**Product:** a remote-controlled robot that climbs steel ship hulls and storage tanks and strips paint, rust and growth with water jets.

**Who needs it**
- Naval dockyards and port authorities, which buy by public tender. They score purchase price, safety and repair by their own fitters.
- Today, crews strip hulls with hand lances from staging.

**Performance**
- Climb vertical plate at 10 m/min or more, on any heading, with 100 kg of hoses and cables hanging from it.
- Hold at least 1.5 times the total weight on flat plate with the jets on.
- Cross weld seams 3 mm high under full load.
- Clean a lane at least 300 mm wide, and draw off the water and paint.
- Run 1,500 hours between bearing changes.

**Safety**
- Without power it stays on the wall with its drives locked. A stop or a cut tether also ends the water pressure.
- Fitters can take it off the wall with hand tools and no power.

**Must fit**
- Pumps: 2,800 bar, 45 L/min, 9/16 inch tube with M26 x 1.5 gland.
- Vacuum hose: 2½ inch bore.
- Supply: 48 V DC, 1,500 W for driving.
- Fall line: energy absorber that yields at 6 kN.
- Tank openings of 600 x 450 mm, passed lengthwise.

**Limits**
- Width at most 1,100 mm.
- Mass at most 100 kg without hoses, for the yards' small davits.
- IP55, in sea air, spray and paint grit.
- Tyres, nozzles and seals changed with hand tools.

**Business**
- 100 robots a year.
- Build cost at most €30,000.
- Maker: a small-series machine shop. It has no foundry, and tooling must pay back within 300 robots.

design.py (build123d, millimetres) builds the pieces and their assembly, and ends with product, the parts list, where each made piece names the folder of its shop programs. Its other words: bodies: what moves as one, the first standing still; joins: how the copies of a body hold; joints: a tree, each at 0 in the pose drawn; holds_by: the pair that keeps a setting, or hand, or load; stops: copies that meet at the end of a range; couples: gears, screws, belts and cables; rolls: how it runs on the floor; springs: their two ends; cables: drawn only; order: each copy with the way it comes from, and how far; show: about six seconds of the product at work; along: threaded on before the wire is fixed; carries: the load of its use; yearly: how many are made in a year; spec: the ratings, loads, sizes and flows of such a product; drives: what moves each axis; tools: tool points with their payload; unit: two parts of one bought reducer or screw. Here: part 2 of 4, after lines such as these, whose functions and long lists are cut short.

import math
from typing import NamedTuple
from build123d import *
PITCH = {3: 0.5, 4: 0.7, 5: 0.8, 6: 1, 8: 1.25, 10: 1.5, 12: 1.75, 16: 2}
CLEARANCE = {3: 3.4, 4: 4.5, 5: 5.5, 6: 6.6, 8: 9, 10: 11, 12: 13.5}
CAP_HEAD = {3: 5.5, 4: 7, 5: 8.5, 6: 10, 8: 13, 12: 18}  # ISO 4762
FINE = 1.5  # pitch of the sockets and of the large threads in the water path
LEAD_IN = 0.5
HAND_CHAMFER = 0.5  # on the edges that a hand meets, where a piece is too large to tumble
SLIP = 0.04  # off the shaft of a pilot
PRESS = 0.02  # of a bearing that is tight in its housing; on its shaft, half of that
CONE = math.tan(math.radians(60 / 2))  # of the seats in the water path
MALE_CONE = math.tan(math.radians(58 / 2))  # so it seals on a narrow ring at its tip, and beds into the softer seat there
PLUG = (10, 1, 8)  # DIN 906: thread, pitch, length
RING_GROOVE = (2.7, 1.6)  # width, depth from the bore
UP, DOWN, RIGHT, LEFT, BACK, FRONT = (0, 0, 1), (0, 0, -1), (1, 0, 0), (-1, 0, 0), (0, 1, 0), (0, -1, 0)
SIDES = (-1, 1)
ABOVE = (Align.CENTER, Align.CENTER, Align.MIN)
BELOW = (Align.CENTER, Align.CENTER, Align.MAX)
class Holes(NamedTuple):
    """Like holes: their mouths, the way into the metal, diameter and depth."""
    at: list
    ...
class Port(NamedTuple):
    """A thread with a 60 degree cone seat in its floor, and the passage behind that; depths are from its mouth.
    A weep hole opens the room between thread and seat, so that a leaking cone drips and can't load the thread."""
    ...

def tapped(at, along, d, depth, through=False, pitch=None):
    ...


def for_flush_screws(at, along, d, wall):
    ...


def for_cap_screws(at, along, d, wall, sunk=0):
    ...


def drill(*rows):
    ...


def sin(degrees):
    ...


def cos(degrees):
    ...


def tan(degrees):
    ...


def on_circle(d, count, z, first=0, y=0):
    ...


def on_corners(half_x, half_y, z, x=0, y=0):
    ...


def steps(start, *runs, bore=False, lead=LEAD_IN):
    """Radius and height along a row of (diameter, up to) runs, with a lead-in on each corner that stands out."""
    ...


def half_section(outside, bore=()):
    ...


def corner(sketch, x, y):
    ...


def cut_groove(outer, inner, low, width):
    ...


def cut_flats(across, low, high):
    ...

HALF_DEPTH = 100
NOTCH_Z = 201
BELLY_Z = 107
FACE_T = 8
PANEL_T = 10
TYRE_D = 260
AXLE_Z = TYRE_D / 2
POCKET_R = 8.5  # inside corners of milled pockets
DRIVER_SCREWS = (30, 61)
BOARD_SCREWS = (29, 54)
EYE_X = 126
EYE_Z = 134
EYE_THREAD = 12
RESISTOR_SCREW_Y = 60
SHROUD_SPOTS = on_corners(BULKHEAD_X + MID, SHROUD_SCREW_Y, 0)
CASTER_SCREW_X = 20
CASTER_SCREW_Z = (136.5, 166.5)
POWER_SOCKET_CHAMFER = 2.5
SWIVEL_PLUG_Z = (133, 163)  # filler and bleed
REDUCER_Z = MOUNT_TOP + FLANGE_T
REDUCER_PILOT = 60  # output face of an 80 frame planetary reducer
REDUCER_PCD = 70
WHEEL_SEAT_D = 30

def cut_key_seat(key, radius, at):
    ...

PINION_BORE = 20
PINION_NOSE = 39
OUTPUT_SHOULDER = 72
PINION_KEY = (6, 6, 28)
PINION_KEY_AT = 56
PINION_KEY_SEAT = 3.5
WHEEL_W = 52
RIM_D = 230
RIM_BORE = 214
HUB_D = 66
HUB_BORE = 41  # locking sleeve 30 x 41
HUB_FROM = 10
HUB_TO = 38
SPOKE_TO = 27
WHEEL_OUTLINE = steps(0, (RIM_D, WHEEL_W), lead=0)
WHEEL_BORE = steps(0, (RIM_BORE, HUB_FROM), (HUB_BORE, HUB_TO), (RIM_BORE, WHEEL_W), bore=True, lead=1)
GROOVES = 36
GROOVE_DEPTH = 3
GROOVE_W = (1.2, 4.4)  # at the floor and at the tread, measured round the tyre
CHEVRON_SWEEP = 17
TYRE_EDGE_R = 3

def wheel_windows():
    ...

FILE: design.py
def make_wheel():
    with BuildPart() as wheel:
        revolve(half_section(WHEEL_OUTLINE, WHEEL_BORE), Axis.Z)
        with BuildSketch(Plane.XY.offset(SPOKE_TO)):
            Circle(RIM_BORE / 2)
            Circle(HUB_D / 2, mode=Mode.SUBTRACT)
        extrude(amount=HUB_TO - SPOKE_TO, mode=Mode.SUBTRACT)
        chamfer(wheel.faces().filter_by(Plane.XY).filter_by_position(Axis.Z, HUB_TO - 0.1, HUB_TO + 0.1)[0].outer_wire().edges(), HAND_CHAMFER)
        extrude(wheel_windows(), WHEEL_W, dir=UP, mode=Mode.SUBTRACT)
        chamfer(wheel.edges(Select.LAST).filter_by(Plane.XY), HAND_CHAMFER)
    return wheel.part


def tread_groove():
    """One chevron on +x; its point leads round the z axis."""
    floor, top = TYRE_D / 2 - GROOVE_DEPTH, TYRE_D / 2 + GROOVE_DEPTH
    mouth, reach = 2 * GROOVE_W[1] - GROOVE_W[0], WHEEL_W / 2 + 1
    with BuildPart() as groove:
        for z, y in ((-reach, -CHEVRON_SWEEP / 2), (0, CHEVRON_SWEEP / 2), (reach, -CHEVRON_SWEEP / 2)):
            with BuildSketch(Plane.XY.offset(z)):
                Polygon((floor, y - GROOVE_W[0] / 2), (top, y - mouth / 2), (top, y + mouth / 2), (floor, y + GROOVE_W[0] / 2), align=None)
        loft(ruled=True)
    return groove.part


def make_tyre():
    groove = tread_groove()
    with BuildPart() as tyre:
        Cylinder(TYRE_D / 2, WHEEL_W)
        fillet(tyre.edges().filter_by(GeomType.CIRCLE), TYRE_EDGE_R)
        Hole(RIM_D / 2)
        with PolarLocations(0, GROOVES, 180 / GROOVES):
            add(groove, mode=Mode.SUBTRACT)
    return tyre.part


SLEEVE_FLANGE = (57, 14)
SLEEVE_PCD = 45
SLEEVE_HEADS = 6.5
SLEEVE_SOCKET = (5, 3.3)  # across flats, depth: M6 socket heads (ISO 4762), which turn beside the stub axle's head


def make_locking_sleeve():  # as tightened
    hub = HUB_TO - HUB_FROM
    with BuildPart() as sleeve:
        revolve(half_section(steps(0, (HUB_BORE + PRESS, hub), (SLEEVE_FLANGE[0], hub + SLEEVE_FLANGE[1]), lead=1),
                             steps(0, (WHEEL_SEAT_D - PRESS, hub + SLEEVE_FLANGE[1]), bore=True)), Axis.Z)
        with BuildSketch(Plane.XY.offset(hub + SLEEVE_FLANGE[1])):
            with PolarLocations(SLEEVE_PCD / 2, 6):
                Circle(CAP_HEAD[6] / 2)
        extrude(amount=SLEEVE_HEADS)
        with BuildSketch(Plane.XY.offset(hub + SLEEVE_FLANGE[1] + SLEEVE_HEADS)):
            with PolarLocations(SLEEVE_PCD / 2, 6):
                RegularPolygon(SLEEVE_SOCKET[0] / 2, 6, major_radius=False)
        extrude(amount=-SLEEVE_SOCKET[1], mode=Mode.SUBTRACT)
        Box(1.5, SLEEVE_FLANGE[0], 4 * hub, align=(Align.CENTER, Align.MIN, Align.CENTER), mode=Mode.SUBTRACT)  # slit
    return sleeve.part


# ---------------------------------------------------------------- Reducer (z = 0 at its output face) and servo motor (z = 0 at its flange)
FRAME = 80
MOTOR_Z = 318
INPUT_Z = MOTOR_Z - REDUCER_Z
INPUT_FACE = 56
MOTOR_PILOT = 70  # 80 frame servo flange
MOTOR_PCD = 90
MOTOR_SHAFT = (19, 35)
MOTOR_FLANGE_T = 8
STATOR_L = 70
BRAKE_L = 28
ENCODER_L = 24
ENCODER_W = 60
PILOT_H = 3
REDUCER_RATIO = 100
OUTPUT_END = AXLE_Z + PINION_NOSE + 1 - REDUCER_Z
REDUCER_HOLES = [tapped(on_circle(REDUCER_PCD, 4, 0, 45), UP, 6, 14),
                 tapped([(-INPUT_FACE, y, INPUT_Z + z) for y, z, _ in on_circle(MOTOR_PCD, 4, 0, 45)], RIGHT, 6, 14)]
OUTPUT_HOLES = [tapped([(0, 0, OUTPUT_END)], UP, 6, 16)]
CLAMP_HUB = (44, 6, 22)  # slit hub on the motor's shaft: diameter, from, to
CLAMP_HUB_SCREW = (15, -6, 14)
CLAMP_HUB_HOLES = [tapped([(CLAMP_HUB_SCREW[0], 0.5, CLAMP_HUB_SCREW[2])], BACK, 6, 18, True)]
MITRE = (5, 0.3)  # the right-angle stage: radius at the toe, gap
MOTOR_LEAD = (STATOR_L + BRAKE_L / 2, 50)  # keyed sockets of the leads: behind the flange, beside the axis
ENCODER_LEAD = (STATOR_L + BRAKE_L + ENCODER_L / 2, 38)


def make_reducer_case():
    with BuildPart() as case:
        revolve(half_section(steps(-PILOT_H, (REDUCER_PILOT - SLIP, 0), (FRAME, 24), (FRAME - 2, 56), (FRAME, INPUT_Z - FRAME / 2))), Axis.Z)
        with BuildSketch(Plane((FRAME / 2, 0, INPUT_Z), BACK, LEFT)):
            RectangleRounded(FRAME, FRAME, 4)
        extrude(amount=FRAME / 2 + INPUT_FACE)
        with Locations((0, 0, INPUT_Z)):
            Cylinder(12.55, INPUT_Z + PILOT_H, align=BELOW, mode=Mode.SUBTRACT)
        with Locations(Plane((-INPUT_FACE, 0, INPUT_Z), z_dir=RIGHT)):
            Cylinder(MOTOR_PILOT / 2, PILOT_H + 0.5, align=ABOVE, mode=Mode.SUBTRACT)
            Cylinder(15.05, INPUT_FACE + 13, align=ABOVE, mode=Mode.SUBTRACT)
            Cylinder(CLAMP_HUB[0] / 2 + 3, CLAMP_HUB[2] + 0.1, align=ABOVE, mode=Mode.SUBTRACT)
        with Locations(*[(CLAMP_HUB_SCREW[2] - INPUT_FACE, -CLAMP_HUB_SCREW[0], INPUT_Z)]):  # the key's way to the clamp screw
            Cylinder(5.5, FRAME, align=ABOVE, mode=Mode.SUBTRACT)
        drill(*REDUCER_HOLES)
    return case.part


def make_reducer_output():
    with BuildPart() as shaft:
        revolve(half_section(steps(OUTPUT_END, (PINION_BORE - SLIP / 2, AXLE_Z + OUTPUT_SHOULDER - REDUCER_Z), (25, INPUT_Z - 12.5 - MITRE[1]), lead=0.3)[:-2]
                             + [(r, INPUT_Z - r - MITRE[1]) for r in (12.5, MITRE[0])]), Axis.Z)
        cut_key_seat(PINION_KEY, PINION_BORE / 2 - PINION_KEY_SEAT, AXLE_Z + PINION_KEY_AT - REDUCER_Z)
        drill(*OUTPUT_HOLES)
    return shaft.part


def make_reducer_input():
    d, low, high = CLAMP_HUB
    x, seat, z = CLAMP_HUB_SCREW
    with BuildPart() as hub:
        revolve(half_section(steps(low, (d, high), (30, INPUT_FACE - 15))[:-2] + [(r, INPUT_FACE - r) for r in (15, 12.5, MITRE[0])]), Axis.Z)
        Cylinder(MOTOR_SHAFT[0] / 2, MOTOR_SHAFT[1] + 1, align=ABOVE, mode=Mode.SUBTRACT)
        Box(d, 1, MOTOR_SHAFT[1], align=(Align.MIN, Align.CENTER, Align.MIN), mode=Mode.SUBTRACT)
        drill(for_cap_screws([(x, -d / 2, z)], BACK, 6, d / 2, d / 2 + seat), *CLAMP_HUB_HOLES)
    return hub.part


def motor_section(z):
    with BuildSketch(Plane.XY.offset(z)) as section:
        Rectangle(FRAME, FRAME)
        with PolarLocations(MOTOR_PCD / 2 + 6, 4, 45):
            RectangleRounded(24, 24, 5, mode=Mode.SUBTRACT)
    return section.sketch


def make_motor_stator():
    with BuildPart() as stator:
        with BuildSketch():
            RectangleRounded(FRAME, FRAME, 4)
        extrude(amount=-MOTOR_FLANGE_T)
        extrude(motor_section(-MOTOR_FLANGE_T), MOTOR_FLANGE_T - STATOR_L)
        Cylinder((MOTOR_PILOT - SLIP) / 2, PILOT_H, align=ABOVE)
        Hole(10.05)
        with Locations((0, 0, -16)):
            Cylinder(22.5, STATOR_L - 24, align=BELOW, mode=Mode.SUBTRACT)
        drill(for_cap_screws(on_circle(MOTOR_PCD, 4, 0, 45), DOWN, 6, MOTOR_FLANGE_T))
    return stator.part


def make_motor_rotor():
    with BuildPart() as rotor:
        revolve(half_section(steps(-STATOR_L - BRAKE_L - 12, (9, -STATOR_L - BRAKE_L + 1), (20, 8.1 - STATOR_L), (44, -16.1), (20, PILOT_H), MOTOR_SHAFT)), Axis.Z)
    return rotor.part


def make_motor_brake():
    back, beside = MOTOR_LEAD
    with BuildPart() as brake:
        extrude(motor_section(-STATOR_L), -BRAKE_L)
        Hole(10.05)
        with Locations((0, FRAME / 2, -back)):  # phases and brake
            Box(18, beside - FRAME / 2, 18, align=(Align.CENTER, Align.MIN, Align.CENTER))
    return brake.part


def make_motor_encoder():
    back, beside = ENCODER_LEAD
    with BuildPart() as encoder:
        with BuildSketch(Plane.XY.offset(-STATOR_L - BRAKE_L)):
            RectangleRounded(ENCODER_W, ENCODER_W, 12)
        extrude(amount=-ENCODER_L)
        chamfer(encoder.faces().sort_by(Axis.Z)[0].edges(), 2)
        with Locations((0, 0, -STATOR_L - BRAKE_L)):
            Cylinder(4.55, 13, align=BELOW, mode=Mode.SUBTRACT)
        with Locations((0, ENCODER_W / 2, -back)):
            Box(14, beside - ENCODER_W / 2, 14, align=(Align.CENTER, Align.MIN, Align.CENTER))
    return encoder.part


# ---------------------------------------------------------------- Casters and brackets
CASTER_Y = 172
CASTER_TRAIL = 15
CASTER_WHEEL = (75, 32)  # screwed down until it meets the wall
CASTER_STEM = (16, 141)
FORK_D = 56
FORK_TOP = 100
FORK_WALL = 2.5
CASTER_NUT_H = 8
CASTER_SHELF_Z = 110
CASTER_SHELF_T = 10
CASTER_BRACKET = (60, 66, 16)  # the upright's width and height
CASTER_BRACKET_R = 8
CASTER_FILLET = 5
CASTER_SUNK = 6.5
CASTER_REACH = CASTER_Y - HALF_DEPTH
CASTER_BRACKET_HOLES = [tapped([(0, -CASTER_REACH, 0)], UP, CASTER_STEM[0], CASTER_SHELF_T, True),
                        for_cap_screws([(k * CASTER_SCREW_X, -CASTER_BRACKET[2], z - CASTER_SHELF_Z) for k in SIDES for z in CASTER_SCREW_Z],
                                       BACK, 5, CASTER_BRACKET[2], CASTER_SUNK)]
PLATE_Z = 93
PLATE_T = 10
PLATE_TOP = PLATE_Z + PLATE_T
HANGER = (44, EYE_Z - PLATE_TOP + 22, 8)
HANGER_FOOT = 55
HANGER_FILLET = 3
HANGER_SCREWS = (14, 32)
HANGER_HOLES = [for_flush_screws([(k * HANGER_SCREWS[0], -HANGER_SCREWS[1], HANGER[2]) for k in SIDES], DOWN, 5, HANGER[2]),
                for_cap_screws([(0, -HANGER[2], EYE_Z - PLATE_TOP)], BACK, EYE_THREAD, HANGER[2])]
BRACKET_BEVEL = 1.5  # round the front of each upright
BEVEL_FROM = 21  # it runs out there, short of the foot
BEVEL_TIP = 1  # of the cutter, beside the edge


def angle_section(reach, height, thickness, foot_t, radius):
    with BuildSketch(Plane.YZ) as section:
        Polygon((0, 0), (0, height), (-thickness, height), (-thickness, foot_t), (-reach, foot_t), (-reach, 0), align=None)
        fillet(corner(section, -thickness, foot_t), radius)
    return section.sketch


def upright_outline(width, height, radius):
    with BuildSketch(Plane.XZ) as outline:
        with Locations((0, height - width)):
            if 2 * radius < width:
                RectangleRounded(width, 2 * width, radius)
            else:
                SlotOverall(2 * width, width, rotation=90)
        split(bisect_by=Plane((0, BEVEL_FROM, 0), z_dir=BACK))
    return outline.sketch


def make_angle(size, reach, foot_t, fillet_r, corner_r):
    width, height, thickness = size
    with BuildPart() as angle:
        extrude(upright_outline(width, height, corner_r), thickness, dir=FRONT)
        chamfer(angle.faces().sort_by(Axis.Y)[0].edges().sort_by(Axis.Z)[1:], BRACKET_BEVEL)
        extrude(angle_section(reach, BEVEL_FROM, thickness, foot_t, fillet_r), width / 2, both=True)
        with Locations(*[Plane((side * (width / 2 + BEVEL_TIP), -thickness, BEVEL_FROM), LEFT, BACK) for side in SIDES]):
            Cone(BRACKET_BEVEL + BEVEL_TIP, BEVEL_TIP / 2, BRACKET_BEVEL + BEVEL_TIP / 2, align=ABOVE, mode=Mode.SUBTRACT)
    return angle.part


def make_caster_bracket():
    with BuildPart() as bracket:
        add(make_angle(CASTER_BRACKET, CASTER_REACH, CASTER_SHELF_T, CASTER_FILLET, CASTER_BRACKET_R))
        with Locations((0, -CASTER_REACH)):
            Cylinder(CASTER_BRACKET[0] / 2, CASTER_SHELF_T, align=ABOVE)
        drill(*CASTER_BRACKET_HOLES)
    return bracket.part


def make_hanger_bracket():
    with BuildPart() as bracket:
        add(make_angle(HANGER, HANGER_FOOT, HANGER[2], HANGER_FILLET, HANGER[0] / 2))
        drill(*HANGER_HOLES)
    return bracket.part


def make_caster_stem():
    d, top = CASTER_STEM
    with BuildPart() as stem:
        revolve(half_section(steps(FORK_TOP - 10, (30, FORK_TOP - 7.05), (14, FORK_TOP + 0.05), (30, CASTER_SHELF_Z - CASTER_NUT_H - 0.5), (d, top), lead=0.4)), Axis.Z)
    return stem.part


def make_caster_fork():
    r, axle, half_gap = FORK_D / 2, CASTER_WHEEL[0] / 2, CASTER_WHEEL[1] / 2 + 0.2
    with BuildPart() as fork:
        Cylinder(r, FORK_TOP, align=ABOVE)
        fillet(fork.edges().sort_by(Axis.Z)[-1], 5)
        Cylinder(r - FORK_WALL, FORK_TOP - 7, align=ABOVE, mode=Mode.SUBTRACT)
        Hole(7.05)
        with BuildSketch(Plane.YZ) as side:
            Polygon((-r - 1, FORK_TOP), (-r - 1, 88), (5, axle - 12), (r + 1, axle - 12), (r + 1, FORK_TOP), align=None)
            fillet(corner(side, 5, axle - 12), 14)
        extrude(amount=r, both=True, mode=Mode.INTERSECT)
        with BuildSketch(Plane.XZ):
            RectangleRounded(CASTER_WHEEL[1] + 5, 2 * (CASTER_WHEEL[0] + 6), 10)
        extrude(amount=-r, mode=Mode.SUBTRACT)
        with Locations(*[Plane((side * half_gap, CASTER_TRAIL, axle), z_dir=(side, 0, 0)) for side in SIDES]):
            Cylinder(7.5, 10, align=ABOVE)
        with Locations(Plane((0, CASTER_TRAIL, axle), z_dir=RIGHT)):
            Cylinder(5, FORK_D)
    return fork.part


def make_caster_wheel(d, width):
    r, half = d / 2, width / 2
    with BuildPart() as wheel:
        with BuildSketch(Plane.XZ) as section:
            with BuildLine():
                Polyline((r - 3, -half), (5.05, -half), (5.05, half), (r - 3, half))
                ThreePointArc((r - 3, half), (r, 0), (r - 3, -half))
            make_face()
            fillet([corner(section, r - 3, side * half) for side in SIDES], 4)
        revolve(axis=Axis.Z)
    return wheel.part


# The fall line goes to one pair of eyes by a two-legged bridle, through a tear-out energy absorber that yields at 6 kN. In a sideways fall one eye can take it all, of the 6.9 it is rated for.
# The rings lie flat to the wall, so it pulls in their plane on any heading. The other pair takes the stockings of hoses and cables and the whip check.
EYE = (42, 22, 40)  # ring outside, ring inside; long shank


def make_eye_bolt():
    (outer, inner, shank), r = EYE, EYE_THREAD / 2
    with BuildPart() as bolt:
        revolve(half_section([(r - 0.9, -shank), (r, 0.9 - shank), (r, 0), (inner / 2, 0), (inner / 2, 2.7), (2.2, 6)]), Axis.Z)
        with Locations(Location((0, 0, outer / 2 + 0.2), (90, 0, 0))):
            Torus((outer + inner) / 4, (outer - inner) / 4)
    return bolt.part


# ---------------------------------------------------------------- Shroud
PLATE_HALF_X = 202
PLATE_EAR_Y = -128
PLATE_TONGUE = (163, -232, 60)  # half width, front edge, corner radius
PLATE_CORNER_Y = 122
LENGTH = 520
PLATE_NOSE_Y = PLATE_TONGUE[1] + LENGTH
POST_Y = 268
LOWER_BUSH = (20, 23, 11.5, 30, 1.5)  # bore, outside, length, flange and its thickness
UPPER_BUSH = (12, 14, 12, 20, 1)
BRIDGE_SCREW_X = 34
VALVE = (-42, 130)  # lets in the air that carries the water off, and keeps the vacuum under 0.1 bar
VALVE_THREAD = (33, 2)
PLATE_POCKETS = (112, 300, 6, 12)  # under the plate: inner and outer diameter, depth, rib between them
STUD_PCD = 420
STUDS = 6
STUD_D = 8
FLOAT = (-14, 15)  # leaning on its nose with the tyres on a weld, the robot lifts the front stud by 13
DRUM_D = 346  # milled round after welding
DRUM_WALL = 4
DRUM_Z = 15  # the wiper stays on it at the end of the float
DRUM_FLANGE = (316, 10)  # bore, thickness
DRUM_FLANGE_GAP = 48  # between its two halves, for the nozzle heads to pass
DRUM_PCD = 327
RING_D = 458
RING_BORE = 348.2
GUIDE_STRIP = (347, 350, 6.3)  # bore, outside, width: the ring slides on it, and can tilt 3 degrees
GUIDE_GROOVE_W = 6.5
RING_CHAMFER = 2  # room for the wiper's lip
RING_Z = 33
RING_T = 20
RING_TOP = RING_Z + RING_T
RING_POCKETS = (368, 412, 17, 20)  # inner and outer diameter, depth, land between them; they lie between the skirt's beads
SKIRT_D = 454
SKIRT_WALL = 14  # of 80 Shore A: it stands upright under 0.1 bar of vacuum and its own drag
SKIRT_LIP_R = 5
SKIRT_FLANGE = (352, 3)
SKIRT_BEAD = (14, 3, 1)  # from the screws, width, height: the clamp ring presses both beads against the ring's solid rims
WIPER_T = 2
WIPER_BORE = 344.2
SPACER = (4.3, 8, 5)  # the screws clamp on these
CLAMP = (356, 422, 3)
CLAMP_PCD = 390
CLAMP_SCREWS = 12
SKIRT_TOP = RING_Z - WIPER_T
CLAMP_Z = RING_Z - SPACER[2] - CLAMP[2]
ELBOW_Y = -141
SUCTION_BORE = 45
ELBOW_SCREWS = (39, 26)
ELBOW_SEAL = (56, 2.5)  # O-ring
ELBOW_GROOVE = (55.5, 62.5, 1.9)
SWIVEL_PILOT = 60
SWIVEL_PCD = 84
SPRING_RECESS = (20.5, 1)  # under the plate
SHROUD_SPACER = (5.3, 10, 5)  # between plate and belly
SPACER_Z = BELLY_Z - SHROUD_SPACER[2]
STUD_SPOTS = on_circle(STUD_PCD, STUDS, 0, 30)
DRUM_SPOTS = on_circle(DRUM_PCD, 8, 0, 22.5)
HANGER_SPOTS = [p for side in SIDES for p in on_corners(HANGER_SCREWS[0], HALF_DEPTH + HANGER_SCREWS[1], 0, side * EYE_X)]


def at_height(spots, z):
    return [(x, y, z) for x, y, _ in spots]


PLATE_HOLES = [for_flush_screws(at_height(STUD_SPOTS, PLATE_T), DOWN, 5, PLATE_T),
               Holes(at_height(SHROUD_SPOTS, PLATE_T), DOWN, CLEARANCE[5], PLATE_T, counterbore=(SHROUD_SPACER[1] + 0.2, PLATE_TOP - SPACER_Z)),
               tapped(at_height(DRUM_SPOTS, PLATE_T), DOWN, 4, PLATE_T, True),
               tapped(at_height(HANGER_SPOTS, PLATE_T) + on_corners(*ELBOW_SCREWS, PLATE_T, y=ELBOW_Y), DOWN, 5, PLATE_T, True),
               tapped(on_circle(SWIVEL_PCD, 4, PLATE_T, 45), DOWN, 6, PLATE_T, True),
               Holes([(0, POST_Y, PLATE_T)], DOWN, LOWER_BUSH[1], PLATE_T, reamed=True)]
VALVE_HOLE = tapped([(*VALVE, PLATE_T)], DOWN, VALVE_THREAD[0], PLATE_T, True, VALVE_THREAD[1])
BRIDGE_SCREW_HOLES = for_flush_screws([(side * BRIDGE_SCREW_X, POST_Y, 0) for side in SIDES], UP, 6, PLATE_T)
SPRING_RECESSES = Holes(STUD_SPOTS, UP, *SPRING_RECESS, through=False)
PLATE_PORTS = [((0, 0), SWIVEL_PILOT), ((0, ELBOW_Y), SUCTION_BORE)]


def plate_outline():
    tongue_x, front, tongue_r = PLATE_TONGUE
    half = [((tongue_x, front), tongue_r), ((tongue_x, PLATE_EAR_Y), POCKET_R), ((PLATE_HALF_X, PLATE_EAR_Y), 22), ((PLATE_HALF_X, PLATE_CORNER_Y), 12),
            ((PLATE_HALF_X + PLATE_CORNER_Y - PLATE_NOSE_Y, PLATE_NOSE_Y), 20)]
    with BuildSketch() as outline:
        Polygon(*[p for p, _ in half], *[(-x, y) for (x, y), _ in half[::-1]], align=None)
        for (x, y), radius in half:
            fillet([corner(outline, side * x, y) for side in SIDES], radius)
    return outline.sketch


def sectors(inner, outer, rib, count):
    with BuildSketch() as rooms:
        Circle(outer / 2)
        Circle(inner / 2, mode=Mode.SUBTRACT)
        with PolarLocations((inner + outer) / 4, count):
            Rectangle((outer - inner) / 2 + rib, rib, mode=Mode.SUBTRACT)
        fillet(rooms.vertices(), POCKET_R)
    return rooms.sketch


def make_shroud_plate():
    inner, outer, depth, rib = PLATE_POCKETS
    pockets = sectors(inner, outer, rib, 6).faces().sort_by(Axis.Y)[1:-1]  # none at the suction port and the valve
    with BuildPart() as plate:
        extrude(plate_outline(), PLATE_T)
        extrude(pockets, depth, dir=UP, mode=Mode.SUBTRACT)
        levels = plate.edges().group_by(Axis.Z)
        chamfer(levels[0] + levels[-1], HAND_CHAMFER)
        with BuildSketch(Plane((0, ELBOW_Y, PLATE_T))):
            Circle(ELBOW_GROOVE[1] / 2)
            Circle(ELBOW_GROOVE[0] / 2, mode=Mode.SUBTRACT)
        extrude(amount=-ELBOW_GROOVE[2], mode=Mode.SUBTRACT)
        for centre, d in PLATE_PORTS:
            with Locations(centre):
                Hole(d / 2)
        with Locations((0, 0, PLATE_T)):
            Cone(SWIVEL_PILOT / 2, SWIVEL_PILOT / 2 + LEAD_IN, LEAD_IN, align=BELOW, mode=Mode.SUBTRACT)
        drill(*PLATE_HOLES, VALVE_HOLE, BRIDGE_SCREW_HOLES, SPRING_RECESSES)
    return plate.part


def make_flat_ring(bore, d, thickness, *holes):
    with BuildPart() as ring:
        Cylinder(d / 2, thickness, align=ABOVE)
        Hole(bore / 2)
        drill(*holes)
    return ring.part


def make_drum():
    return make_flat_ring(DRUM_D - 2 * DRUM_WALL, DRUM_D, PLATE_Z - DRUM_Z)


DRUM_FLANGE_D = DRUM_D - 2 * DRUM_WALL - 0.2
DRUM_FLANGE_HOLES = [for_cap_screws([(x, y, 0) for x, y, _ in DRUM_SPOTS if y > 0], UP, 4, DRUM_FLANGE[1])]


def drum_flange_outline():
    with BuildSketch() as outline:
        Circle(DRUM_FLANGE_D / 2)
        Circle(DRUM_FLANGE[0] / 2, mode=Mode.SUBTRACT)
        split(bisect_by=Plane((0, DRUM_FLANGE_GAP / 2, 0), z_dir=BACK))
    return outline.sketch


def make_drum_flange():  # one half
    with BuildPart() as flange:
        extrude(drum_flange_outline(), DRUM_FLANGE[1])
        chamfer(flange.edges().filter_by(Plane.XY), HAND_CHAMFER)
        drill(*DRUM_FLANGE_HOLES)
    return flange.part


CLAMP_SPOTS = on_circle(CLAMP_PCD, CLAMP_SCREWS, 0)
SEAT_THREAD = (18, 1, 7)  # diameter, pitch, length
STUD_WELLS = Holes(at_height(STUD_SPOTS, RING_T), DOWN, SEAT_THREAD[0] - SEAT_THREAD[1], 18, False)  # the studs' heads ride in them
RING_HOLES = [tapped(CLAMP_SPOTS, UP, 4, 11), tapped(STUD_WELLS.at, DOWN, SEAT_THREAD[0], SEAT_THREAD[2] + 2, pitch=SEAT_THREAD[1])]


def make_floating_ring():
    inner, outer, depth, land = RING_POCKETS
    bore = [(RING_BORE / 2 + RING_CHAMFER, 0), (RING_BORE / 2, RING_CHAMFER), (RING_BORE / 2, RING_T - HAND_CHAMFER), (RING_BORE / 2 + HAND_CHAMFER, RING_T)]
    with BuildPart() as ring:
        revolve(half_section(steps(0, (RING_D, RING_T), lead=HAND_CHAMFER), bore), Axis.Z)
        extrude(sectors(inner, outer, land, CLAMP_SCREWS), depth, dir=UP, mode=Mode.SUBTRACT)
        cut_groove(GUIDE_STRIP[1], GUIDE_STRIP[0], (RING_T - GUIDE_GROOVE_W) / 2, GUIDE_GROOVE_W)
        drill(STUD_WELLS, *RING_HOLES)
    return ring.part


def make_wiper():  # seals the ring to the drum
    return make_flat_ring(WIPER_BORE, SKIRT_D, WIPER_T, Holes(CLAMP_SPOTS, UP, SPACER[1] + 0.4, WIPER_T))


def make_clamp_ring():
    return make_flat_ring(*CLAMP, for_cap_screws(CLAMP_SPOTS, UP, 4, CLAMP[2]))


def make_skirt():
    r, under = SKIRT_D / 2, SKIRT_TOP - SKIRT_FLANGE[1]
    away, width, height = SKIRT_BEAD
    with BuildPart() as skirt:
        with BuildSketch(Plane.XZ) as section:
            Polygon((r - SKIRT_WALL, 0), (r, 0), (r, SKIRT_TOP), (SKIRT_FLANGE[0] / 2, SKIRT_TOP), (SKIRT_FLANGE[0] / 2, under), (r - SKIRT_WALL, under), align=None)
            fillet([corner(section, r, 0), corner(section, r - SKIRT_WALL, 0)], SKIRT_LIP_R)
            fillet(corner(section, r - SKIRT_WALL, under), 2)
            with Locations(*[(CLAMP_PCD / 2 + side * away, under) for side in SIDES]):
                Trapezoid(width, height, 45, rotation=180, align=(Align.CENTER, Align.MIN))
        revolve(axis=Axis.Z)
        drill(Holes(at_height(CLAMP_SPOTS, under), UP, SPACER[1] + 0.4, SKIRT_FLANGE[1]))
    return skirt.part


# Stud and spring seat: z = 0 on the ring. The stud hangs from the plate, head down inside the seat, which is screwed into the ring.
# The seat's lip on that head ends the float downward, the well's floor upward. Both are wide of the stud, so the drum takes the skirt's drag
SPRING_TOP = PLATE_Z + SPRING_RECESS[1]
STUD_HEAD = (12.5, 2)
STUD_END = FLOAT[1] - STUD_WELLS.depth
STUD_TOP = SPRING_TOP - RING_TOP
STUD_OUTLINE = steps(STUD_END, (STUD_HEAD[0], STUD_END + STUD_HEAD[1]), (STUD_D, STUD_TOP), lead=0.3)
STUD_HOLE = tapped([(0, 0, STUD_TOP)], DOWN, 5, 13)
STUD_FLATS = (7, STUD_TOP - 9, STUD_TOP - 1)
SEAT = (21, 5)
SEAT_FLATS = (19, 0, SEAT[1])
SEAT_RELIEF = (16.6, 2)  # at the end of its thread
SEAT_ROOM = (STUD_HEAD[0] + 2, STUD_END + STUD_HEAD[1] - FLOAT[0])
SEAT_LIP = STUD_D + 2.2
SEAT_SLEEVE = (16.5, SEAT_ROOM[1] + 2)
SEAT_OUTLINE = steps(-SEAT_THREAD[2], (SEAT_THREAD[0], 0), SEAT, SEAT_SLEEVE, lead=0.3)
SEAT_BORE = steps(-SEAT_THREAD[2], SEAT_ROOM, (SEAT_LIP, SEAT_SLEEVE[1]), bore=True, lead=0)
SPRING_D = 20  # all six press the skirt on with 180 N, and with 85 at the lower stop
SPRING_WIRE = 1.5
SPRING_COILS = 6
SPRING_FREE = 62
SPRING_FITTED = SPRING_TOP - RING_TOP - SEAT[1]


def make_stud():
    with BuildPart() as stud:
        revolve(half_section(STUD_OUTLINE), Axis.Z)
        cut_flats(*STUD_FLATS)
        drill(STUD_HOLE)
    return stud.part


def make_spring_seat():
    with BuildPart() as seat:
        revolve(half_section(SEAT_OUTLINE, SEAT_BORE), Axis.Z)
        cut_groove(SEAT[0], SEAT_RELIEF[0], -SEAT_RELIEF[1], SEAT_RELIEF[1])
        cut_flats(*SEAT_FLATS)
    return seat.part


def make_float_spring():
    return make_flat_ring(SPRING_D - 2 * SPRING_WIRE, SPRING_D, SPRING_FITTED)


# Suction elbow: a ball with a spigot for 2 1/2 inch hose, TIG-welded to neck and foot
ELBOW_FOOT = (98, 76, 8)
ELBOW_FOOT_T = 8
ELBOW_Z = 151
BALL_D = 78
BALL_BACK = 37
SPIGOT_D = 65
SPIGOT_L = 47
SPIGOT_TAIL = (63, 25, 42)  # diameter, from, to: the hose's clamp lies behind the bead that is left
BALL_FLOOR = 22
NECK_D = 56
NECK_SEAT = 25  # under the ball's centre
NECK_PILOT = (52, 6)
NECK_H = ELBOW_Z - NECK_SEAT - PLATE_TOP - ELBOW_FOOT_T
NECK_OUTLINE = steps(-NECK_PILOT[1], (NECK_PILOT[0] - 0.3, 0), (NECK_D - 0.2, NECK_H))
NECK_BORE = steps(-NECK_PILOT[1], (SUCTION_BORE, NECK_H), bore=True)
BALL_SHOULDER = math.sqrt(BALL_D ** 2 - SPIGOT_D ** 2) / 2
BALL_FLAT = math.sqrt(BALL_D ** 2 / 4 - BALL_BACK ** 2)
ELBOW_FOOT_HOLES = [for_flush_screws(on_corners(*ELBOW_SCREWS, ELBOW_FOOT_T), DOWN, 5, ELBOW_FOOT_T)]

def make_elbow_ball():
    with BuildPart() as ball:
        with BuildSketch(Plane.XZ):
            with BuildLine():
                ThreePointArc((BALL_FLAT, -BALL_BACK), (BALL_D / 2, 0), (SPIGOT_D / 2, BALL_SHOULDER))
                Polyline((SPIGOT_D / 2, BALL_SHOULDER), (SPIGOT_D / 2, SPIGOT_L - 1), (SPIGOT_D / 2 - 1, SPIGOT_L), (SUCTION_BORE / 2, SPIGOT_L),
                         (SUCTION_BORE / 2, -BALL_FLOOR), (0, -BALL_FLOOR), (0, -BALL_BACK), (BALL_FLAT, -BALL_BACK))
            make_face()
        revolve(axis=Axis.Z)
        cut_groove(BALL_D, *SPIGOT_TAIL[:2], SPIGOT_TAIL[2] - SPIGOT_TAIL[1])
        drill(Holes([(0, -BALL_D / 2, 0)], BACK, SUCTION_BORE - 2, BALL_D / 2, counterbore=(NECK_D, BALL_D / 2 - NECK_SEAT)))
    return ball.part


def make_elbow_neck():
    with BuildPart() as neck:
        revolve(half_section(NECK_OUTLINE, NECK_BORE), Axis.Z)
    return neck.part


def make_elbow_foot():
    with BuildPart() as foot:
        with BuildSketch():
            RectangleRounded(*ELBOW_FOOT)
            Circle(NECK_PILOT[0] / 2, mode=Mode.SUBTRACT)
        extrude(amount=ELBOW_FOOT_T)
        drill(*ELBOW_FOOT_HOLES)
    return foot.part


def make_relief_valve():
    with BuildPart() as valve:
        revolve(half_section(steps(-PLATE_T - 2, (VALVE_THREAD[0], 0), (38, 48), lead=1)), Axis.Z)
        with BuildSketch():
            RegularPolygon(20.5, 6, major_radius=False, rotation=30)
        extrude(amount=10)
        drill(Holes([(0, 0, -PLATE_T - 2)], UP, 26, 34))
        with Locations((0, 0, 35)):  # air inlets, over the shut poppet
            for turn in ((90, 0, 0), (0, 90, 0)):
                Cylinder(7, 40, rotation=turn, mode=Mode.SUBTRACT)
    return valve.part


# ---------------------------------------------------------------- Sprung nose castor
# With the casters uppermost on a wall, the robot leans 2 degrees onto it, with 1000 N at most; its spring starts there, and ends at 1830 N.
# With the casters lowest it hangs 6 over the plating, so they climb a weld 4 high before it lands. On one of 5 the tyres still hold 1.5 times the whole weight.
NOSE_GAP = 10
NOSE_TRAVEL = 10
NOSE_WHEEL = (50, 24)
NOSE_TRAIL = 11
NOSE_HEAD = (34, 54, 64)  # diameter, from, to, over the wheel's underside
NOSE_STEM = (12, 70, 85)
NOSE_SPRING_D = 40
NOSE_SPRING_WIRE = 6.5
NOSE_SPRING_COILS = 5
NOSE_SPRING_FREE = 79
NOSE_SPRING_FITTED = 67
# Post and bridge: z = 0 on the shroud plate
POST_END = NOSE_GAP + NOSE_STEM[1] - PLATE_TOP
POST_COLLAR = LOWER_BUSH[4] + 3
BRIDGE_UNDER = POST_COLLAR + NOSE_SPRING_FITTED
BRIDGE = (82, 26, BRIDGE_UNDER + UPPER_BUSH[2] - UPPER_BUSH[4])
BRIDGE_R = 20
BRIDGE_WINDOW = (54, 6.5)  # width, corner radius
BRIDGE_HOLES = [tapped([(side * BRIDGE_SCREW_X, 0, 0) for side in SIDES], UP, 6, 22),
                Holes([(0, 0, BRIDGE[2])], DOWN, UPPER_BUSH[1], BRIDGE[2] - BRIDGE_UNDER, reamed=True)]
POST_PLAY = 0.06
POST_OUTLINE = steps(POST_END, (LOWER_BUSH[0] - POST_PLAY, LOWER_BUSH[4]), (NOSE_SPRING_D, POST_COLLAR), (26.5, POST_COLLAR + NOSE_SPRING_WIRE),
                     (20, BRIDGE_UNDER - UPPER_BUSH[4] - NOSE_TRAVEL), (UPPER_BUSH[0] - POST_PLAY, BRIDGE[2]))
POST_HOLE = tapped([(0, 0, POST_END)], UP, NOSE_STEM[0], 18)
POST_FLATS = (18, POST_END, POST_END + 5)


def make_nose_post():
    with BuildPart() as post:
        revolve(half_section(POST_OUTLINE), Axis.Z)
        cut_flats(*POST_FLATS)
        drill(POST_HOLE)
    return post.part


def bridge_section():
    with BuildSketch(Plane.XZ) as section:
        Rectangle(BRIDGE[0], BRIDGE[2], align=(Align.CENTER, Align.MIN))
        Rectangle(BRIDGE_WINDOW[0], BRIDGE_UNDER, align=(Align.CENTER, Align.MIN), mode=Mode.SUBTRACT)
        fillet([corner(section, side * BRIDGE_WINDOW[0] / 2, BRIDGE_UNDER) for side in SIDES], BRIDGE_WINDOW[1])
        fillet([corner(section, side * BRIDGE[0] / 2, BRIDGE[2]) for side in SIDES], BRIDGE_R)
    return section.sketch


def make_nose_bridge():
    with BuildPart() as bridge:
        extrude(bridge_section(), BRIDGE[1] / 2, both=True)
        drill(*BRIDGE_HOLES)
    return bridge.part


def make_nose_spring():
    return make_flat_ring(NOSE_SPRING_D - 2 * NOSE_SPRING_WIRE, NOSE_SPRING_D, NOSE_SPRING_FITTED)


def make_nose_stem():
    (_, low, high), (d, shoulder, top) = NOSE_HEAD, NOSE_STEM
    with BuildPart() as stem:
        revolve(half_section(steps(low - 2.5, (22, low - 0.05), (d, high + 0.05), (18, shoulder), (d, top), lead=0.4)), Axis.Z)
        with BuildSketch(Plane.XY.offset(shoulder)):
            RegularPolygon(9.5, 6, major_radius=False)
        extrude(amount=high + 0.5 - shoulder)
    return stem.part


def make_nose_fork():
    (d, low, high), axle, half_gap = NOSE_HEAD, NOSE_WHEEL[0] / 2, NOSE_WHEEL[1] / 2 + 0.2
    with BuildPart() as fork:
        with BuildSketch(Plane.YZ.offset(half_gap)) as cheek:
            Polygon((-NOSE_TRAIL - 9, axle - 9), (-NOSE_TRAIL + 9, axle - 9), (7, low + 3), (-7, low + 3), (-NOSE_TRAIL - 9, axle + 9), align=None)
            fillet(cheek.vertices().group_by(Axis.Y)[0], 7)
        extrude(amount=3)
        mirror(about=Plane.YZ)
        with Locations((0, 0, low)):
            Cylinder(d / 2, high - low, align=ABOVE)
        with Locations(Plane((0, -NOSE_TRAIL, axle), z_dir=RIGHT)):
            Cylinder(5, d)
        Hole(NOSE_STEM[0] / 2 + 0.05)
    return fork.part


# ---------------------------------------------------------------- Swivel (z = 0 on the shroud plate)
# Shaft, cap, hub, arms and heads carry 2800 bar. Their cones and seats are ground after ageing, and their cross-bores rounded to R0.5 by abrasive flow.
# Swivel and jet bar are then autofrettaged at 5000 bar, which leaves those edges in compression, and proof-tested at 4200
SWIVEL_D = 67
SWIVEL_FLANGE_D = 100
SWIVEL_BEARING = (25, 47, 12)  # 6005
SWIVEL_SEAL = (25, 47, 7)
STEM_SEAL = (12, 22, 7)
THRUST_BEARING = (25, 52, 18)
FOOT_T = 10
FOOT_TOP = 20
REGISTER_D = 58
REGISTER_GROOVE_Z = 14.5
CIRCLIP = (49.5, -7, 1.85)  # groove for DIN 472, 47: diameter, from, width; it keeps the lower seal in
LOWER_SEAL_Z = CIRCLIP[1] + CIRCLIP[2]
LOWER_BEARING_Z = 2
BODY_FLANGE_TOP = 18
BODY_TOP = 105
# A ring magnet on the shaft brakes the bar by eddy currents in the body's wall. At 780 rpm that takes 1.8 of the jets' 3.3 N m, the water's swirl 1.0,
# and bearings, seals and oil 0.5; between 10 and 70 C the speed moves by a tenth.
# The bearings run in 20 ml of ISO VG 68 oil, filled from the lower plug until it runs from the upper one. The air above that is its room to expand.
THRUST_COLLAR = (50, FOOT_TOP + THRUST_BEARING[2], 41)  # diameter, from, to
BRAKE_MAGNET = (41, 51, 25)
BRAKE_GAP = 0.5
BRAKE_TOP = THRUST_COLLAR[2] + BRAKE_MAGNET[2]
UPPER_BEARING_Z = BRAKE_TOP + 2
JOURNAL_TOP = UPPER_BEARING_Z + SWIVEL_BEARING[2]
WAVE_WASHER_OD = 46.6  # presses the upper bearing, which slides in the body, and takes up the end play
WAVE_WASHER_ID = 39.2
WAVE_WASHER_T = 0.6
WAVE_WASHER_HIGH = 2.2
BODY_ROOM_TOP = JOURNAL_TOP + WAVE_WASHER_HIGH
STEM_SEAL_Z = 84
WEEP_ROOM_D = 16  # its shoulder keeps the stem seal in
DISC = (34, 96, 102)  # diameter, from, to
# Nothing rubs at full pressure: a carbide pin in the shaft turns in a carbide bush with 0.008 a side between them, and the water outside the bush keeps that gap from opening.
# The 0.5 l/min that passes cools and parts them, and leaves by the weep holes. The bush floats on the disc, in a seal that stands still.
STEM_D = 6
STEM_BORE = 3  # every wall of the water path is half its bore thick or more
STEM_TIP_R = 1.8
STEM_TOP = 116
SEAL_BUSH = (STEM_D + 0.016, 9, STEM_TOP - DISC[2])
PRESSURE_SEAL = (SEAL_BUSH[1], 12, 3)
STEM_SOCKET = (STEM_D + 0.02, 83.5, 93)  # the water presses the pin's cone on the seat in its floor
STEM_SEAT_D = 4.2
STEM_SEAT = [(d / 2, STEM_SOCKET[1] - (STEM_SEAT_D - d) / 2 / CONE) for d in (STEM_BORE, STEM_SEAT_D)]
STEM_TIP = STEM_SOCKET[1] - (STEM_SEAT_D / 2 - STEM_TIP_R) / CONE
SHAFT_D = SWIVEL_BEARING[0] + PRESS / 2
SHAFT_BORE = (11, 76.5)
SHAFT_THREAD = (24, -44, -24)
SHAFT_TIP = -53
SHAFT_FLATS = (22, -23.5, -11.5)
CAP_BASE = BODY_TOP + 1
CAP_FLANGE_TOP = 116
CAP_SUNK = 6
CAP_PCD = 48
INLET_D = 40
INLET_TOP = 149
GLAND_PORT = Port(26, FINE, 20.5, 23, 10, 6)  # M26 x 1.5 with a 60 degree cone, for 9/16 inch high-pressure tube
WEEP = (4, 93.5)  # diameter, height
PLUG_PROUD = 2
FOOT_OUTLINE = steps(-PLATE_T, (SWIVEL_PILOT - SLIP, 0), (SWIVEL_FLANGE_D, FOOT_T), (REGISTER_D - SLIP, FOOT_TOP))
FOOT_BORE = steps(-PLATE_T, (SWIVEL_BEARING[1] - PRESS, LOWER_BEARING_Z + SWIVEL_BEARING[2]), (40, LOWER_BEARING_Z + SWIVEL_BEARING[2] + 1),
                  (THRUST_BEARING[0] + 2, FOOT_TOP), bore=True)
FOOT_HOLES = [for_cap_screws(on_circle(SWIVEL_PCD, 4, FOOT_T, 45), DOWN, 6, FOOT_T), tapped(on_circle(SWIVEL_PCD, 4, FOOT_T), DOWN, 6, FOOT_T, True)]
BODY_OUTLINE = steps(FOOT_T, (SWIVEL_FLANGE_D, BODY_FLANGE_TOP), (SWIVEL_D, BODY_TOP))
BODY_BORE = steps(FOOT_T, (REGISTER_D, FOOT_TOP + 0.5), (THRUST_BEARING[1] + 1, THRUST_COLLAR[1] + 1), (BRAKE_MAGNET[1] + 2 * BRAKE_GAP, BRAKE_TOP + 1),
                  (SWIVEL_BEARING[1] + SLIP, BODY_ROOM_TOP), (36, STEM_SEAL_Z), (WEEP_ROOM_D, DISC[1]), (DISC[0], BODY_TOP), bore=True)
STEM_SEAL_SEAT = Holes([(0, 0, STEM_SEAL_Z)], UP, *STEM_SEAL[1:], through=False, sink=STEM_SEAL[1] + 2 * LEAD_IN)
BODY_HOLES = [for_cap_screws(on_circle(SWIVEL_PCD, 8, BODY_FLANGE_TOP), DOWN, 6, BODY_FLANGE_TOP - FOOT_T), tapped(on_circle(CAP_PCD, 6, BODY_TOP, 30), DOWN, 6, 14),
              tapped([(0, SWIVEL_D / 2, z - PLATE_TOP) for z in SWIVEL_PLUG_Z], FRONT, PLUG[0], 9, True, PLUG[1]),
              *[Holes([(side * SWIVEL_D / 2, 0, WEEP[1])], (-side, 0, 0), WEEP[0], (SWIVEL_D - WEEP_ROOM_D) / 2 + 1) for side in SIDES]]
DISC_OUTLINE = steps(DISC[1], (DISC[0] - SLIP, DISC[2]))
DISC_BORE = steps(DISC[1], (STEM_D + 0.4, DISC[2]), bore=True, lead=0)
STEM_ROOM = (SEAL_BUSH[1] + 0.4, STEM_TOP + 1)
CAP_OUTLINE = steps(DISC[2], (DISC[0] - SLIP, CAP_BASE + LEAD_IN))[:3] + steps(CAP_BASE, (SWIVEL_D, CAP_FLANGE_TOP), (INLET_D, INLET_TOP), lead=1.5)
CAP_BORE = steps(DISC[2], (PRESSURE_SEAL[1], DISC[2] + PRESSURE_SEAL[2]), STEM_ROOM, bore=True, lead=0.3)[:-2] + [
    (STEM_ROOM[0] / 2, STEM_ROOM[1]), *[(r, INLET_TOP - depth) for r, depth in GLAND_PORT.outline(INLET_TOP - STEM_ROOM[1])[::-1]]]
CAP_SCREW_HOLES = [for_cap_screws(on_circle(CAP_PCD, 6, INLET_TOP, 30), DOWN, 6, INLET_TOP - CAP_BASE, INLET_TOP - CAP_FLANGE_TOP + CAP_SUNK)]
CAP_WEEPS = [GLAND_PORT.weep_holes([(0, 0, INLET_TOP)], DOWN, out, INLET_D / 2) for out in (LEFT, RIGHT)]
NOSE_R = 6.5
SHAFT_CONE = [(NOSE_R, SHAFT_TIP), (NOSE_R + 7.5 * MALE_CONE, SHAFT_TIP + 7.5)]
SHAFT_OUTLINE = SHAFT_CONE + [(SHAFT_THREAD[0] / 2, SHAFT_THREAD[1]), (SHAFT_THREAD[0] / 2, SHAFT_THREAD[2] + 2.5)] + steps(
    SHAFT_THREAD[2] + 3, (SHAFT_D, THRUST_COLLAR[1]), THRUST_COLLAR[::2], (BRAKE_MAGNET[0] - 0.1, BRAKE_TOP), (30, UPPER_BEARING_Z), (SHAFT_D, JOURNAL_TOP),
    (18, STEM_SEAL_Z - 1), (STEM_SEAL[0], STEM_SOCKET[2]))[1:]
SHAFT_BORE_OUTLINE = [(SHAFT_BORE[0] / 2, SHAFT_TIP), (SHAFT_BORE[0] / 2, SHAFT_BORE[1]), (STEM_BORE / 2, SHAFT_BORE[1] + (SHAFT_BORE[0] - STEM_BORE) / 2 / tan(70)),
                      *STEM_SEAT, *[(STEM_SOCKET[0] / 2, z) for z in STEM_SOCKET[1:]]]


def make_swivel_foot():
    with BuildPart() as foot:
        revolve(half_section(FOOT_OUTLINE, FOOT_BORE), Axis.Z)
        cut_groove(CIRCLIP[0], SWIVEL_SEAL[0], *CIRCLIP[1:])
        cut_groove(REGISTER_D, REGISTER_D - 2 * RING_GROOVE[1], REGISTER_GROOVE_Z, RING_GROOVE[0])
        drill(*FOOT_HOLES)
    return foot.part


def make_swivel_body():
    with BuildPart() as body:
        revolve(half_section(BODY_OUTLINE, BODY_BORE), Axis.Z)
        drill(STEM_SEAL_SEAT, *BODY_HOLES)
    return body.part


def make_backup_disc():
    with BuildPart() as disc:
        revolve(half_section(DISC_OUTLINE, DISC_BORE), Axis.Z)
    return disc.part


def make_swivel_cap():  # the counterbores flute the inlet
    with BuildPart() as cap:
        revolve(half_section(CAP_OUTLINE, CAP_BORE), Axis.Z)
        drill(*CAP_SCREW_HOLES, *CAP_WEEPS)
    return cap.part


def make_swivel_shaft():
    with BuildPart() as shaft:
        revolve(half_section(SHAFT_OUTLINE, SHAFT_BORE_OUTLINE), Axis.Z)
        cut_flats(*SHAFT_FLATS)
    return shaft.part


def make_seal_pin():
    outside = [(STEM_TIP_R, STEM_TIP)] + steps(STEM_TIP + (STEM_D / 2 - STEM_TIP_R) / MALE_CONE - 0.3, (STEM_D, STEM_TOP), lead=0.3)[1:]
    with BuildPart() as pin:
        revolve(half_section(outside, steps(STEM_TIP, (STEM_BORE, STEM_TOP), bore=True, lead=0)), Axis.Z)
    return pin.part


def wave_washer_helper(radius):
    turns = [math.radians(10 * i) for i in range(36)]
    wave = (WAVE_WASHER_HIGH - WAVE_WASHER_T) / 2
    return Edge.make_spline([(radius * math.cos(a), radius * math.sin(a), wave + wave * math.cos(3 * a)) for a in turns], periodic=True)


def make_wave_washer_washer():
    with BuildPart() as washer:
        sheet = Face.make_surface_from_curves(wave_washer_helper(WAVE_WASHER_ID / 2), wave_washer_helper(WAVE_WASHER_OD / 2))  # the waved underside
        extrude(sheet, amount=WAVE_WASHER_T, dir=(0, 0, 1))
    return washer.part


def make_circlip():  # as it lies in its groove
    r = CIRCLIP[0] / 2
    with BuildPart() as clip:
        with BuildSketch():
            Circle(r)
            with Locations((0, -0.9)):
                Circle(r - 3.5, mode=Mode.SUBTRACT)
            with Locations(*[(side * 6.2, 4.6 - r) for side in SIDES]):  # lugs for the pliers
                Circle(2.6)
                Circle(1.25, mode=Mode.SUBTRACT)
            Rectangle(7.3, 2 * r, align=(Align.CENTER, Align.MAX), mode=Mode.SUBTRACT)
        extrude(amount=CIRCLIP[2] - 0.1)
    return clip.part


# ---------------------------------------------------------------- Jet bar (z = 0 on its arms' axis)
STANDOFF = 20
NOZZLE_H = 5
NOZZLE_THREAD = 8
HEAD_D = 36
HEAD_FLAT = 17
BAR_Z = STANDOFF + NOZZLE_H + HEAD_FLAT
JET_LEAN = 2.5  # between each head's nozzles and its seat under the stay: the jets spin the bar, the way that tightens its hub
NOZZLE_RADII = (115, 129, 143, 157)  # the outermost fan reaches 165, for a lane of 330
ARM_D = 14
ARM_BORE_D = 5
ARM_TIP_R = 3.5
ARM_PORT = Port(ARM_D, FINE, 16.5, 19, 10, ARM_BORE_D, 2)
HEAD_PORT = GLAND_PORT._replace(passage=4.2)
NOZZLE_PORT = Port(8, 1, 9.5, 11, 6, 4, 1.5)  # a cross-bore nearly as wide as its gallery raises the stress least
ROTOR_HUB_D = 68
ROTOR_HUB_UNDER = -13
ROTOR_HUB_FLAT = 32
ROTOR_HUB_BOSS = 42
ROTOR_HUB_TOP = PLATE_TOP + SHAFT_THREAD[2] - BAR_Z
ROTOR_HUB_FLOOR = PLATE_TOP + SHAFT_TIP + 3 - BAR_Z
SHAFT_PORT = Port(SHAFT_THREAD[0], FINE, ROTOR_HUB_TOP - ROTOR_HUB_FLOOR - 3, ROTOR_HUB_TOP - ROTOR_HUB_FLOOR, 2 * (NOSE_R + 3 * CONE), SHAFT_BORE[0])
ROTOR_HUB_SUMP = -3
ROTOR_HUB_OUTLINE = steps(ROTOR_HUB_UNDER, (ROTOR_HUB_D, HEAD_FLAT), (ROTOR_HUB_BOSS, ROTOR_HUB_TOP), lead=1)
# The stay lies on the hub's shoulder and on both heads' seats, and so sets and keeps their lean. The glands are tightened through its windows.
STAY_T = 4
STAY_THREAD = 7.5
STAY_RADII = (122, 136)  # between the nozzles
STAY_CORNERS = ((96, 40), (112, 11), (STAY_RADII[-1] + 8, 11))
STAY_WINDOW = (36, 88, 31)  # from, to, half width
STAY_HUB_SPOTS = on_circle(55, 4, 0, 45)
STAY_SPOTS = STAY_HUB_SPOTS + [(side * r, 0, 0) for side in SIDES for r in STAY_RADII]
ROTOR_HUB_HOLES = [tapped(at_height(STAY_HUB_SPOTS, HEAD_FLAT), DOWN, 5, STAY_THREAD), SHAFT_PORT.weep_holes([(0, 0, ROTOR_HUB_TOP)], DOWN, BACK, ROTOR_HUB_D / 2),
                   *[ARM_PORT.weep_holes([(side * ROTOR_HUB_FLAT, 0, 0)], (-side, 0, 0), DOWN, -ROTOR_HUB_UNDER) for side in SIDES]]
HEAD_FROM = 85
HEAD_TO = 164
HEAD_L = HEAD_TO - HEAD_FROM
HEAD_GALLERY = NOZZLE_RADII[-1] - HEAD_FROM + 2
HEAD_OUTLINE = steps(0, (HEAD_D, HEAD_L), lead=1)
NOZZLE_SPOTS = [(HEAD_FLAT, 0, r - HEAD_FROM) for r in NOZZLE_RADII]
HEAD_SEAT = Vector(-cos(JET_LEAN), -sin(JET_LEAN), 0)
WEEP_LAND = (15.5, 4, 8)  # from the axis, its upper edge, radius of its run-out: a flat along the head, on which the nozzles' weep holes start square
WEEP_LAND_FROM = NOZZLE_RADII[0] - HEAD_FROM - 2
HEAD_HOLES = [tapped([tuple(HEAD_SEAT * HEAD_FLAT + (0, 0, r - HEAD_FROM)) for r in STAY_RADII], tuple(-HEAD_SEAT), 5, STAY_THREAD),
              HEAD_PORT.weep_holes([(0, 0, 0)], UP, BACK, HEAD_D / 2), NOZZLE_PORT.weep_holes(NOZZLE_SPOTS, LEFT, FRONT, WEEP_LAND[0])]
ARM_FROM = ROTOR_HUB_FLAT - ARM_PORT.depth_at(ARM_TIP_R)
ARM_L = HEAD_FROM + HEAD_PORT.depth_at(ARM_TIP_R) - ARM_FROM
ARM_THREAD = (7.5, 28)
ARM_FLATS = (12, 34, 46)  # across, from, to
ARM_COLLAR = (21, ARM_L - 20, ARM_L - 8)  # the gland presses on it
ARM_CONE = (ARM_D / 2 - ARM_TIP_R) / MALE_CONE
ARM_OUTLINE = [(ARM_TIP_R, 0), (ARM_TIP_R + 4 * MALE_CONE, 4), (ARM_TIP_R + 4 * MALE_CONE, ARM_THREAD[0] - 0.5), (ARM_D / 2, ARM_THREAD[0] + 0.7), (ARM_D / 2, ARM_COLLAR[1]),
               *steps(ARM_COLLAR[1], ARM_COLLAR[::2]), (ARM_D / 2, ARM_COLLAR[2]), (ARM_D / 2, ARM_L - ARM_CONE), (ARM_TIP_R, ARM_L)]
ARM_BORE = steps(0, (ARM_BORE_D, ARM_L), bore=True, lead=0)
JET_GLAND = (27, 11, 20)  # across flats, head, thread
GLAND_SEAT = 8  # from its head to the arm's collar


def cut_ports(port, mouths, along, end):
    hollow = revolve(half_section(port.outline(end)), Axis.Z, mode=Mode.PRIVATE)
    with Locations(*[Plane(mouth, z_dir=along) for mouth in mouths]):
        add(hollow, mode=Mode.SUBTRACT)


def make_rotor_hub():
    with BuildPart() as hub:
        revolve(half_section(ROTOR_HUB_OUTLINE), Axis.Z)
        cut_flats(2 * ROTOR_HUB_FLAT, ROTOR_HUB_UNDER, HEAD_FLAT)
        cut_ports(SHAFT_PORT, [(0, 0, ROTOR_HUB_TOP)], DOWN, ROTOR_HUB_TOP - ROTOR_HUB_SUMP)
        for side in SIDES:
            cut_ports(ARM_PORT, [(side * ROTOR_HUB_FLAT, 0, 0)], (-side, 0, 0), ROTOR_HUB_FLAT)
        drill(*ROTOR_HUB_HOLES)
    return hub.part


def make_rotor_arm():
    with BuildPart() as arm:
        revolve(half_section(ARM_OUTLINE, ARM_BORE), Axis.Z)
        cut_flats(*ARM_FLATS)
    return arm.part


def make_nozzle_head():  # z along its arm, x toward the wall
    land, ledge, run_out = WEEP_LAND
    with BuildPart() as head:
        revolve(half_section(HEAD_OUTLINE), Axis.Z)
        for out in (Vector(RIGHT), HEAD_SEAT):
            split(bisect_by=Plane(out * HEAD_FLAT, z_dir=-out))
        with BuildSketch(Plane.YZ.offset(ledge)):
            SlotCenterPoint((-land - run_out, HEAD_L), (-land - run_out, WEEP_LAND_FROM), 2 * run_out)
        extrude(amount=HEAD_FLAT, mode=Mode.SUBTRACT)
        cut_ports(HEAD_PORT, [(0, 0, 0)], UP, HEAD_GALLERY)
        cut_ports(NOZZLE_PORT, NOZZLE_SPOTS, LEFT, HEAD_FLAT)
        drill(*HEAD_HOLES)
    return head.part


def make_jet_stay():
    half = [(x, -y) for x, y in STAY_CORNERS] + list(STAY_CORNERS[::-1])
    near, far, half_y = STAY_WINDOW
    with BuildPart() as stay:
        with BuildSketch() as outline:
            Polygon(*half, *[(-x, -y) for x, y in half], align=None)
            with Locations(*[(side * (near + far) / 2, 0) for side in SIDES]):
                Rectangle(far - near, 2 * half_y, mode=Mode.SUBTRACT)
            fillet(outline.vertices(), 6)
            Circle(ROTOR_HUB_BOSS / 2 + 0.25, mode=Mode.SUBTRACT)
        extrude(amount=STAY_T)
        drill(for_cap_screws(STAY_SPOTS, UP, 5, STAY_T))
    return stay.part


def make_jet_gland():
    across, head, length = JET_GLAND
    with BuildPart() as gland:
        revolve(half_section(steps(0, (GLAND_PORT.d, length), lead=1)), Axis.Z)
        with BuildSketch():
            RegularPolygon(across / 2, 6, major_radius=False)
        extrude(amount=-head)
        with Locations((0, 0, length)):
            CounterBoreHole(ARM_D / 2 + 0.15, ARM_COLLAR[0] / 2 + 0.15, length - GLAND_SEAT)
    return gland.part


def make_nozzle():
    """Its cone seats, and its head stays clear."""
    r, nose, tip, clear = NOZZLE_PORT.d / 2, 3.2, 2.3, 0.5
    end = NOZZLE_PORT.depth_at(tip)
    with BuildPart() as nozzle:
        revolve(half_section([(r, -clear), (r, NOZZLE_THREAD), (nose, NOZZLE_THREAD + clear), (nose, end - (nose - tip) / MALE_CONE), (tip, end)]), Axis.Z)
        with BuildSketch(Plane.XY.offset(-clear)):
            RegularPolygon(5, 6, major_radius=False)
        extrude(amount=clear - NOZZLE_H)
        Hole(0.25)
        with Locations((0, 0, 2 - NOZZLE_H)):
            Cylinder(1.25, NOZZLE_H + HEAD_FLAT, align=ABOVE, mode=Mode.SUBTRACT)
    return nozzle.part


# ---------------------------------------------------------------- Electrics
DRIVER = (76, 110, 35)
DRIVER_BASE = (132, 4)
DRIVER_SOCKET_H = 6
DRIVER_PLUG_H = 28  # a top socket with its keyed plug
DRIVER_TOP_SOCKETS = {"supply": -40, "motor": 12, "encoder": 42}
DRIVER_END_PITCH = 18
DRIVER_END_Z = 22
BOARD = (70, 120, 1.6)
BOARD_STANDOFF = 10
BOARD_Z = NOTCH_Z - PANEL_T - BOARD_STANDOFF
BOARD_PLUGS = {"left driver": (5, -42), "stop": (-21, -33), "camera": (-6, -33)}  # plugged on the bench
EDGE_PLUGS = {"ground": (-8.2, -50.5), "right driver": (16.8, -50.5)}  # their mouths lie at the rear edge, and face the open back
RESISTOR = (40, 106, 14)
RESISTOR_TAB = (130, 3)
INCLINOMETER = (44, 34, 20)
INCLINOMETER_BASE = (68, 4)
SOCKET_L = 20
POWER_SOCKET_THREAD = FACE_T - POWER_SOCKET_CHAMFER
SIGNAL_SOCKET_THREAD = FACE_T - 1


def make_servo_driver():
    with BuildPart() as driver:
        Box(*DRIVER, align=ABOVE)
        Box(DRIVER[0], *DRIVER_BASE, align=ABOVE)
        with Locations(*[(0, y, DRIVER[2]) for y in DRIVER_TOP_SOCKETS.values()]):
            Box(14, 22, DRIVER_PLUG_H, align=ABOVE)
        with Locations(*[(k * DRIVER_END_PITCH, 0, DRIVER_END_Z) for k in (-1, 0, 1)]):
            Box(14, DRIVER[1] + DRIVER_SOCKET_H, 10)
        drill(for_cap_screws(on_corners(*DRIVER_SCREWS, 0), UP, 4, DRIVER_BASE[1]))
    return driver.part


def make_control_board():
    with BuildPart() as board:
        Box(*BOARD, align=ABOVE)
        with Locations(*on_corners(*BOARD_SCREWS, 0)):
            Hole(1.6)
    return board.part


def make_standoff():
    d, across, stud, undercut = 3, 5.5, 6, 0.75
    with BuildPart() as standoff:
        Cylinder(0.59 * across, BOARD_STANDOFF, align=ABOVE)
        chamfer(standoff.edges().filter_by(GeomType.CIRCLE), 0.08 * across)
        with BuildSketch():
            RegularPolygon(across / 2, 6, major_radius=False, rotation=30)
        extrude(amount=BOARD_STANDOFF, mode=Mode.INTERSECT)
        with Locations((0, 0, BOARD_STANDOFF)):
            Cylinder(d / 2, stud, align=BELOW, mode=Mode.SUBTRACT)
        Cylinder(d / 2 - 0.65 * PITCH[d], undercut, align=BELOW)
        with Locations((0, 0, -undercut)):
            Cylinder(d / 2, stud - undercut, align=BELOW)
        chamfer(standoff.edges().group_by(Axis.Z)[0], 0.6 * PITCH[d])
    return standoff.part


def make_braking_resistor():
    with BuildPart() as resistor:
        Box(*RESISTOR, align=ABOVE)
        Box(RESISTOR[0], *RESISTOR_TAB, align=ABOVE)
        with Locations((0, 0, RESISTOR[2])):
            with GridLocations(8, 0, 4, 1):
                Box(3, RESISTOR[1], 3, align=BELOW, mode=Mode.SUBTRACT)
        drill(for_cap_screws([(0, side * RESISTOR_SCREW_Y, 0) for side in SIDES], UP, 4, RESISTOR_TAB[1]))
    return resistor.part


def make_inclinometer():
    with BuildPart() as sensor:
        Box(*INCLINOMETER, align=ABOVE)
        Box(INCLINOMETER_BASE[0], INCLINOMETER[1], INCLINOMETER_BASE[1], align=ABOVE)
        drill(for_cap_screws([(side * BOARD_SCREWS[0], 0, 0) for side in SIDES], UP, 3, INCLINOMETER_BASE[1]))
    return sensor.part
